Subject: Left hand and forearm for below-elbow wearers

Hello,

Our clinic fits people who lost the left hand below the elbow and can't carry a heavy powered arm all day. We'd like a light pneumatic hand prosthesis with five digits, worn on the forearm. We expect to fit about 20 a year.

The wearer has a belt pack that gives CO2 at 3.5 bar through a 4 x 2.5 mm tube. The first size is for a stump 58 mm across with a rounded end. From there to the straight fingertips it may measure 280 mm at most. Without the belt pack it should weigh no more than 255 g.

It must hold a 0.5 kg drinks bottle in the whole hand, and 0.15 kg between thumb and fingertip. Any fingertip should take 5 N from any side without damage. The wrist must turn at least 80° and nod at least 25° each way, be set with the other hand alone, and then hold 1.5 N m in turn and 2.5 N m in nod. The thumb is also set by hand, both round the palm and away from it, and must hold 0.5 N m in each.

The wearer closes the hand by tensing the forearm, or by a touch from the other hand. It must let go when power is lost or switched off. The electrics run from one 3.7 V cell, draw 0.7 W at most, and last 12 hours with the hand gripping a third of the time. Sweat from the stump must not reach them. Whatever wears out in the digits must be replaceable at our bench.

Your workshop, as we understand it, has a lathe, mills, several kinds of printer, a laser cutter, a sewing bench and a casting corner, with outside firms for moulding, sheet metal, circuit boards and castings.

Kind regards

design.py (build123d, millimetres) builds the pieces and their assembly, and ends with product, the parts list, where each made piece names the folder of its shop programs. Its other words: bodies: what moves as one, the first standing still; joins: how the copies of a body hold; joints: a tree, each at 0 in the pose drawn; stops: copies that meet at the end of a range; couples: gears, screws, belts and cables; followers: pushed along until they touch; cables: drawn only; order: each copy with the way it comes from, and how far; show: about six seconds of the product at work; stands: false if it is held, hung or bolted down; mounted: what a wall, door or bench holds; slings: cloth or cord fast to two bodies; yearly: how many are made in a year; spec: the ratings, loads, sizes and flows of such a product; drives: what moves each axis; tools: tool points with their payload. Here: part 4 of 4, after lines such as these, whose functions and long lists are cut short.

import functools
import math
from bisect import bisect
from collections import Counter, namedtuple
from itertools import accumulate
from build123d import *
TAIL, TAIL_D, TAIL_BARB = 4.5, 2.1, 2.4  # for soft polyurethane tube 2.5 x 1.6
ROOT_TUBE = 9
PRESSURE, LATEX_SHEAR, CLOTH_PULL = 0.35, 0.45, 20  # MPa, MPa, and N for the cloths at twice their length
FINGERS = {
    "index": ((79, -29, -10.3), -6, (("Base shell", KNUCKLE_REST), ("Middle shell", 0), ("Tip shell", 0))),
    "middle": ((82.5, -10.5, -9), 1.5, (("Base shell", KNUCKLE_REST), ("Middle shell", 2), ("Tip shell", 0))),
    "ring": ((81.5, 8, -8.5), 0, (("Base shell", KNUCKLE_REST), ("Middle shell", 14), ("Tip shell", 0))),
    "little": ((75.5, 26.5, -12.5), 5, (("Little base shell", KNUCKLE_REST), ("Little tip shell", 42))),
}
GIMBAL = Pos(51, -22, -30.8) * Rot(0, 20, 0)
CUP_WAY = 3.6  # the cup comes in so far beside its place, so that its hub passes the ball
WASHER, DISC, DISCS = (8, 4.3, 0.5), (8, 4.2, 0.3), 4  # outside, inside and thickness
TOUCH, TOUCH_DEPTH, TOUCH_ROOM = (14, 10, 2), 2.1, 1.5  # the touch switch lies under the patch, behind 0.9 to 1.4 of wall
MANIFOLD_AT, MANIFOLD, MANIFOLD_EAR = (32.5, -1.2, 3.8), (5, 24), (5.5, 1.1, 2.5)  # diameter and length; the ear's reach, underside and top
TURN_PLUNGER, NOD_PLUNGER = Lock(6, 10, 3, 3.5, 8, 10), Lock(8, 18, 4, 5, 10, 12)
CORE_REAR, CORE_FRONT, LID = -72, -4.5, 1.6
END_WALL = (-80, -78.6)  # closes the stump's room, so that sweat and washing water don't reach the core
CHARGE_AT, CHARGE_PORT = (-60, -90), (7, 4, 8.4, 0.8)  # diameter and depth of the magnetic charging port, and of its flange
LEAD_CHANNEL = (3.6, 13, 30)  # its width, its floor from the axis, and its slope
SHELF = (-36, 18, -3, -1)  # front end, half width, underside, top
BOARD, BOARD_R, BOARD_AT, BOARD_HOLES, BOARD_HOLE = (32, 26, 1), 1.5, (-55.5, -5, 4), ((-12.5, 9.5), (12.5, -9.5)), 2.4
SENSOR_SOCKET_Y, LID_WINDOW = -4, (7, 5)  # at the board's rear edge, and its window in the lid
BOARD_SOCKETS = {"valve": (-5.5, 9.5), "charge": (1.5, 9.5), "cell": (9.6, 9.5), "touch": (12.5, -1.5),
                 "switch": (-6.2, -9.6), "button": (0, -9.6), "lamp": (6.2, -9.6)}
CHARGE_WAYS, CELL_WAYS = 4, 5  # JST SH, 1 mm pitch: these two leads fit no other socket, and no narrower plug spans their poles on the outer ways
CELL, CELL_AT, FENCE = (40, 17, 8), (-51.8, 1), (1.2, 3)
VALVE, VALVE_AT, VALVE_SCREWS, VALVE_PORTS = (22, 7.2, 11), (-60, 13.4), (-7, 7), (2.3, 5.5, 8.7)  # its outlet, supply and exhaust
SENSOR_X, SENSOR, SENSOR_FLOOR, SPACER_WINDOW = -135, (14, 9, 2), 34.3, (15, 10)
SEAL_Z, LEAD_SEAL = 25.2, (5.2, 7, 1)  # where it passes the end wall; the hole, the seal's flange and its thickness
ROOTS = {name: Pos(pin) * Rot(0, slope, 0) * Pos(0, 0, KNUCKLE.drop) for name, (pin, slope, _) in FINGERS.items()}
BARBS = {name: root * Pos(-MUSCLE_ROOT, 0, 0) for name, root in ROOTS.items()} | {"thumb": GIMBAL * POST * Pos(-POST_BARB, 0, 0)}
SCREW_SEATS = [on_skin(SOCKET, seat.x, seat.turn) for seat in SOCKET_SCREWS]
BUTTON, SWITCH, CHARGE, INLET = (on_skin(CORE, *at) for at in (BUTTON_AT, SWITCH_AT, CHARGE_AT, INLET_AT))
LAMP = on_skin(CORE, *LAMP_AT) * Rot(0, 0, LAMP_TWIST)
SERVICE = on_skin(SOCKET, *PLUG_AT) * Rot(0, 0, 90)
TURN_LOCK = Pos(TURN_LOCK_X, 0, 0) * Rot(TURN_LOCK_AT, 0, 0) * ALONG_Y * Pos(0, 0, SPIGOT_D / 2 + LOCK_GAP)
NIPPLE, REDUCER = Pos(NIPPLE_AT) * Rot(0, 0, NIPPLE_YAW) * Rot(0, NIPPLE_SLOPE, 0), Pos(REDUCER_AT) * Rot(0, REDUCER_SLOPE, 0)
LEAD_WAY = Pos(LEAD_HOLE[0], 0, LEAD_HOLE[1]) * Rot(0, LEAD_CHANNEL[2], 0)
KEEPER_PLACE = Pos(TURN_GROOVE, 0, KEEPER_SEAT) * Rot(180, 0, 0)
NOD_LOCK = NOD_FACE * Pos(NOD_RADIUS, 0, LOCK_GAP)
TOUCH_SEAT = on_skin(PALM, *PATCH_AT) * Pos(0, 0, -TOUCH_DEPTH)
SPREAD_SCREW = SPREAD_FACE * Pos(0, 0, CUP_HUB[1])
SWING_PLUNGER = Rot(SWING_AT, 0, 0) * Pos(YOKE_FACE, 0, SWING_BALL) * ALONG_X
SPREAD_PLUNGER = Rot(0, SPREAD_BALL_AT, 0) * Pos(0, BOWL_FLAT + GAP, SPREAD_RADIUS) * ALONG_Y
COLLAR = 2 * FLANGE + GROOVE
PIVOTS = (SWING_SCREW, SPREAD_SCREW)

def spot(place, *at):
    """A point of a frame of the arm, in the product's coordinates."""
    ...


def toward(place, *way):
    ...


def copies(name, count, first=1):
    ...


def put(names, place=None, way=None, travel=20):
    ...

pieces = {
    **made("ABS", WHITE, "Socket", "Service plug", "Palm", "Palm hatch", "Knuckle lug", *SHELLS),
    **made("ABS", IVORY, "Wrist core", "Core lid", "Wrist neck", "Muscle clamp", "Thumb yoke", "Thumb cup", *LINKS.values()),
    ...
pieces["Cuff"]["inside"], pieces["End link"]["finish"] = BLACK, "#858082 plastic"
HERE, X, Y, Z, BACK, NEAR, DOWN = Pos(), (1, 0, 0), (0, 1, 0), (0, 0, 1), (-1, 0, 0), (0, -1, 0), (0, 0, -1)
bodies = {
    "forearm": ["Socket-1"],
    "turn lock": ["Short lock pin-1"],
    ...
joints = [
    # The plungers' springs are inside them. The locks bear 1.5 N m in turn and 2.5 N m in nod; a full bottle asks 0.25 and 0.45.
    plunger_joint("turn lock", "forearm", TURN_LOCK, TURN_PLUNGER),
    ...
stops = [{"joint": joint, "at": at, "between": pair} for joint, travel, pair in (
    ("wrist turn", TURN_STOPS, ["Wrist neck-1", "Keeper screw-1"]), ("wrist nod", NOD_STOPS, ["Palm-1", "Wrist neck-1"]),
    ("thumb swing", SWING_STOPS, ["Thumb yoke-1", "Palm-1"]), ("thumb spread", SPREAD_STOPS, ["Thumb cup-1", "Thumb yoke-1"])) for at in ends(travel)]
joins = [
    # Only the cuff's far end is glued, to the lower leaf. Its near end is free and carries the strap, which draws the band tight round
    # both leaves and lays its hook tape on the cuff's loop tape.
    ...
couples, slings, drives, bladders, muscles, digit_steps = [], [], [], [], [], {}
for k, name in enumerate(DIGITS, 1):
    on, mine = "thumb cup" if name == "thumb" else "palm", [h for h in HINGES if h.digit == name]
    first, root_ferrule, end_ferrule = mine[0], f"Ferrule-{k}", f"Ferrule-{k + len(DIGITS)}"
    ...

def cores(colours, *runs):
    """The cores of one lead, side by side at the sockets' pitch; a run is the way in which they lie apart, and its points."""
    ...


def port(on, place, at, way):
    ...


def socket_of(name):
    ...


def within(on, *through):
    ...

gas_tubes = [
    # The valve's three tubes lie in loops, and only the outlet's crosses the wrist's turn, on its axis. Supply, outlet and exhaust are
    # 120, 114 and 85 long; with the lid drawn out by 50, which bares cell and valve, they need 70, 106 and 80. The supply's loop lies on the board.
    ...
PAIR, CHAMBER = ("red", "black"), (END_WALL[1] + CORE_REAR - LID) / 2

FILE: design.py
leads = [  # those that leave the lid for the core are 35 mm longer than drawn, so that it slides out
    *cores(("brown", "red", "orange"), (Y, socket_of("touch"), *within("forearm", ((-39.5, -6, 12.5), X), ((-33, -3.5, 5.5), (1, 0.3, -0.7))), ("neck", (-25, -2, 2), X)),
           (Z, ("neck", (-12, -2.5, 1.5), X), *(port("neck", LEAD_WAY, at, way) for at, way in (
               ((-0.3, -7, 0), NEAR), ((-0.3, -10.3, 0), NEAR), ((3, -LEAD_CHANNEL[1] - 0.7, 0), X), ((6.5, -LEAD_CHANNEL[1] - 1.7, 0), (1, -0.6, 0)))),
            ("neck", (3, -18, -4.5), (1, -0.6, -0.8)), ("palm", (12, -21, -10), (1, -0.4, 0))),
           (toward(TOUCH_SEAT, *Y), ("palm", (23, -26, 0), (0.7, 0, 1)), port("palm", TOUCH_SEAT, (-TOUCH[0] / 2, 0, -TOUCH[2] / 2), X))),
    *cores(("red", "yellow", "black"), (((CELL_WAYS - 1) / 2, 0, 0), socket_of("cell")),
           (Y, *within("forearm", ((-41.5, 3.5, 12.5), (1, -0.3, -0.1)), ((-35.5, 1.5, 2), (0.2, 0, -1)), ((-31, 2, -2.2), (1, 0, -0.4)), ((-29, 2, -5), DOWN)),
            port("forearm", Pos(*CELL_AT, SHELF[2]), (CELL[0] / 2, 1, -CELL[2] / 2 - 1), BACK))),
    *cores(PAIR, (X, socket_of("valve"), *within("forearm", ((-61, 8.5, 13), Y), ((-61, VALVE_AT[1] - 1, SHELF[3] + VALVE[2]), DOWN)))),
    *cores(PAIR, ((CHARGE_WAYS - 1, 0, 0), socket_of("charge")),
           (X, *within("forearm", ((-51.5, 7, 12.3), (1, 1, 0)), ((-47, 10.7, 8), DOWN), ((-47, 11, -6), DOWN), ((-53, 8, -12.3), (-0.6, -1, 0))),
            port("forearm", CHARGE, (0, 0, -CHARGE_PORT[1]), (0, 1, 1)))),
    # The sensor's lead lies in one turn between the lid and the socket's end wall, which lets the socket slide right off.
    *cores(("black", "white", "red"), (Y, ("forearm", (CORE_REAR, BOARD_AT[1] + SENSOR_SOCKET_Y, BOARD_AT[2] + BOARD[2] + 1.5), BACK)),
           (X, *within("forearm", ((CHAMBER, -13, 0), (0, -0.2, -1)), ((CHAMBER, 0, -11.5), Y), ((CHAMBER, 15, 3), Z), ((CHAMBER, 4, 17), (0, -1, 1)))),
           (Y, *within("forearm", ((CHAMBER + 1.2, 0, SEAL_Z - 2.7), Z), ((END_WALL[1] + 1, 0, SEAL_Z), BACK), ((END_WALL[0] - 1, 0, SEAL_Z), BACK),
                       ((-90, 0, 32), (-1, 0, 0.2)), ((-106, 0, 33.6), BACK), ((SENSOR_X + SENSOR[0] / 2, 0, SENSOR_FLOOR - 0.3), BACK)))),
    # The leads of switch, button and lamp run forward over the board, and back under the shelf.
    *(core for name, y, *ends_by in (("switch", -16.5, ("forearm", (-37, -15, -3.7), BACK), port("forearm", SWITCH, (0, 0, -4.4), Z)),
                                     ("button", -15, ("forearm", (-37, -13, -3.7), BACK), port("forearm", BUTTON, (0, 0, -6), Z)),
                                     ("lamp", -13.5, ("forearm", tuple((LAMP * Pos(0, 0, -9.5)).position), BACK)))
      for core in cores(PAIR, (X, socket_of(name)), (Y, *within("forearm", ((BOARD_AT[0] + BOARD_SOCKETS[name][0] + 4, -13, 12.3), X),
                                                                ((-36.5, y, 7.5), (1, 0, -1)), ((-33, y, 0), DOWN)), *ends_by))),
]

# ---- order of assembly: the hand and the core are piped, wired and tried on the bench; the socket goes on last
TOUCH_PATH = [toward(TOUCH_SEAT, 0, 0, 0.1 - TOUCH_ROOM), toward(TOUCH_SEAT, -11, 0, 0), *(toward(HERE, *way) for way in ((-6, 3, -3), (0, 20, -9), (16, 0, 0), (0, 0, -40)))]
order = [
    put("Wrist core-1"), *(put(f"Socket insert-{k}", seat, Z, 10) for k, seat in enumerate(SCREW_SEATS, 1)), put("Keeper insert-1", KEEPER_PLACE, Z, 12),
    # Each of these goes in with its lead or tube already on it, threaded through its seat.
    put("Lamp-1", LAMP, DOWN, 8), put("Lamp window-1", LAMP, Z, 5), put("Power switch-1", SWITCH, Z, 10), put("Button-1", BUTTON, Z, 12),
    put("Gas inlet-1", INLET, Z, 20), put("Charging port-1", CHARGE, Z, 10), put("Silencer-1", HERE, Z),
    {"group": "neck", "steps": [
        put("Wrist neck-1"), {"put": copies("Turn ring", 2), "in_place": "opened"}, put("Nod ring-1", HERE, Y), put("Nod ring-2", HERE, NEAR),
        # The outlet's tube is threaded up through the crest, and pushed onto the tee's barb before the stem is glued in.
        put("Tee-1", HERE, Z), put("Elbow-1", HERE, Z), put("Nipple-1", NIPPLE, Z), put("Nipple-2", HERE, NEAR)]},
    {"group": "yoke", "steps": [
        put("Thumb yoke-1"), put("Swing ring-1", GIMBAL, BACK, 8), put(["Detent body-1", "Detent ball-1"], GIMBAL * SWING_PLUNGER, DOWN),
        put(["Detent body-2", "Detent ball-2"], GIMBAL * SPREAD_PLUNGER, DOWN, 12)]},
    *({"group": f"pivot {k + 1}", "steps": [put(f"Pivot screw-{k + 1}"), *(put(name, GIMBAL * place, DOWN, 12) for name in (
        *reversed(copies("Disc spring", DISCS, k * DISCS + 1)), f"Pivot washer-{k + 1}"))]} for k, place in enumerate(PIVOTS)),
    *muscles,
    {"group": "thumb", "steps": [
        put("@thumb muscle"), {"put": ["Thumb cup-1"], "along": "Post stretch cloth-1"}, put("Post pin-1", BARBS["thumb"], Y, 30),
        put("Pivot insert-2", GIMBAL * SPREAD_SCREW, Z, 8), put("Spread ring-1", GIMBAL * SPREAD_SCREW, Z, 8), *digit_steps["thumb"][1:]]},
    {"group": "hand", "steps": [
        put("Palm-1"), put("Pivot insert-1", GIMBAL, X, 10), put("Wrist nut-1", HERE, BACK),
        {"put": ["Touch switch-1"], "path": TOUCH_PATH},
        put("Manifold-1", HERE, BACK, 55) | {"turn": {"at": spot(HERE, *MANIFOLD_AT), "axis": toward(HERE, *Z), "angle": -90}},
        put("Manifold screw-1", HERE, DOWN, 40),
        *(step for name in FINGERS for step in (put(f"@{name} knuckle", ROOTS[name], X), *digit_steps[name])),
        put("Muscle clamp-1", HERE, DOWN, 45), put(copies("Clamp screw", 2), HERE, DOWN, 30),
        put("@neck", HERE, BACK, 40), put("Wrist pin-1", HERE, Y, 50), put(["Lock body-1", "Lock pin-1"], NOD_LOCK, Z, 30),
        # The hatch goes on once the fingers' tube is pushed on and the touch lead is threaded and bedded; the thumb's tube hangs out of the window for its barb.
        put("Palm hatch-1", HERE, DOWN), put(copies("Cover screw", 2, 3), HERE, DOWN),
        {"put": ["@yoke"], "path": [toward(GIMBAL, 5, 0, 0), toward(GIMBAL, 0, 0, -35)]}, put("@pivot 1", GIMBAL, X, 15),
        {"put": ["@thumb"], "path": [toward(GIMBAL, 0, -CUP_WAY, 0), toward(GIMBAL, 25, 0, -25)]}, put("@pivot 2", GIMBAL, Y, 15)]},
    put("@hand", HERE, X, 30), put("Keeper screw-1", KEEPER_PLACE, Z), put(["Short lock body-1", "Short lock pin-1"], TURN_LOCK, Z, 25),
    {"group": "lid", "steps": [
        put("Core lid-1"), {"put": ["Board-1"], "path": [toward(HERE, 3, 0, 0), toward(HERE, 0, 0, 30)]}, put(copies("Board screw", 2), HERE, Z),
        put("Valve-1", HERE, Z), put(copies("Valve screw", 2), HERE, DOWN), put("Cell-1", HERE, DOWN)]},
    # Every tube and lead now hangs out of the core's open end; they are plugged onto valve and board there, and the lid slides in on them.
    put("@lid", HERE, BACK, 50), put(copies("Cover screw", 2), HERE, BACK),
    {"group": "socket", "steps": [
        put("Socket-1"), put("Service plug-1", SERVICE, Z, 5), {"put": ["Bulge sensor-1"], "path": [toward(HERE, 0, 0, -10), toward(HERE, -60, 0, 0)]},
        {"put": ["Sensor cover-1"], "path": [toward(HERE, 0, 0, -10), toward(HERE, -60, 0, 0)]},
        put("Lead seal-1", HERE, BACK, 110), {"put": ["Sensor spacer-1"], "path": [toward(HERE, 0, 0, -10), toward(HERE, -60, 0, 0)]},
        put("Near liner-1", HERE, BACK, 70), put("Far liner-1", HERE, BACK, 70), put("Cuff tongue-1", HERE, DOWN),
        {"put": ["Cuff-1"], "in_place": "wound"}, put("Cuff binding-1", HERE, Z), put("Loop tape-1", HERE, Y),
        {"put": ["Cuff strap-1"], "in_place": "wound"}, put("Cuff tab-1", HERE, DOWN), put("Hook tape-1", HERE, Y)]},
    # The sensor's lead is plugged in through the lid's window before the socket slides on.
    put("@socket", HERE, BACK, 80), *(put(f"Socket screw-{k}", seat, Z, 10) for k, seat in enumerate(SCREW_SEATS, 1)),
]

KNUCKLES = [d["joint"] for d in drives]
OPEN, PINCH, FIST = (dict(zip(KNUCKLES, (*[fingers] * 4, thumb))) for fingers, thumb in ((0, 0), (17, 6.5), (32, 18)))
PULLED, PARKED = {"turn lock.slide": TURN_PLUNGER.stroke, "nod lock.slide": NOD_PLUNGER.stroke}, ("turn lock.turn", "nod lock.turn")
product = {
    "name": "Pneumatic forearm prosthesis",
    "yearly": 20,
    "pieces": pieces,
    "bodies": bodies,
    "joins": joins,
    "joints": joints,
    "stops": stops,
    "couples": couples,
    "followers": [{"joint": "swing detent", "between": ["Detent ball-1", "Palm-1"], "toward": -1},
                  {"joint": "spread detent", "between": ["Detent ball-2", "Thumb cup-1"], "toward": -1}],
    "slings": slings,
    "drives": drives,
    "tools": [{"on": "Palm-1", "at": spot(HERE, 75, -5, -45), "payload_kg": 0.5}],
    # Gas: CO2 at 0.35 MPa from the cylinder, regulator and relief valve on the wearer's belt > inlet > valve > neck > tee > thumb, and > manifold > four fingers.
    #   Without current the valve vents the muscles through the silencer, so the power switch is also the stop.
    # 3.7 V rail: cell (0.5 A at most) > J1 > power switch (SW1) > valve, 0.17 A through Q1 with D1 across it (J2), and > regulator U3.
    #   Q1 pulses the valve from the start, to 3.7 V on average.
    #   Once the valve has pulled in, Q1 holds it at half duty with 45 mA: gripping a third of the time, a charge of 500 mAh lasts 14 hours.
    #   U1 reads the cell through R5 and R6, and blinks the lamp from 3.6 V down, an hour before the end. From 3.5 V down it refuses a new grip.
    # 3.3 V rail, 20 mA: controller U1; bulge sensor (J3); touch switch, by the three-core lead across the wrist (J4); lamp (D2); calibration button (SW2).
    # 5 V rail: magnetic port under the forearm > J5 > charger U2, 0.23 A, which watches the cell's thermistor > cell.
    "cables": bladders + gas_tubes + leads,
    "order": order,
    "show": [
        {"light": True, "seconds": 0.2},
        {"move": PINCH, "seconds": 0.7}, {"move": OPEN, "seconds": 0.5},
        {"move": {"thumb swing": 90, "thumb spread": 20} | PULLED, "seconds": 0.5}, {"move": dict.fromkeys(PARKED, 90), "seconds": 0.2},
        {"move": {"wrist turn": -90}, "seconds": 0.8}, {"move": {"wrist nod": 30}, "seconds": 0.4},
        {"move": FIST, "seconds": 0.9}, {"move": OPEN, "seconds": 0.7},
        {"move": {"wrist nod": 0}, "seconds": 0.4}, {"move": {"wrist turn": 0, "thumb swing": 0, "thumb spread": 0}, "seconds": 0.8},
        {"move": dict.fromkeys(PARKED, 0), "seconds": 0.15}, {"move": dict.fromkeys(PULLED, 0), "seconds": 0.15},
    ],
    "stands": False,
    "mounted": ["Socket-1"],  # worn on the forearm
    "spec": {"grams": 255, "volts": 3.7, "watts": 0.7,
             "loads": [{"joint": "wrist turn", "newton_metres": 1.5}, {"joint": "wrist nod", "newton_metres": 2.5},
                       {"joint": "thumb swing", "newton_metres": 0.5}, {"joint": "thumb spread", "newton_metres": 0.5}],
             "flows": [{"of": "CO2", "bar": PRESSURE * 10, "in": spot(barb, 1 - COLLAR - TAIL, 0, 0), "out": spot(barb, ROOT_TUBE - 1, 0, 0), "bore": 1}
                       for barb in BARBS.values()]},
}
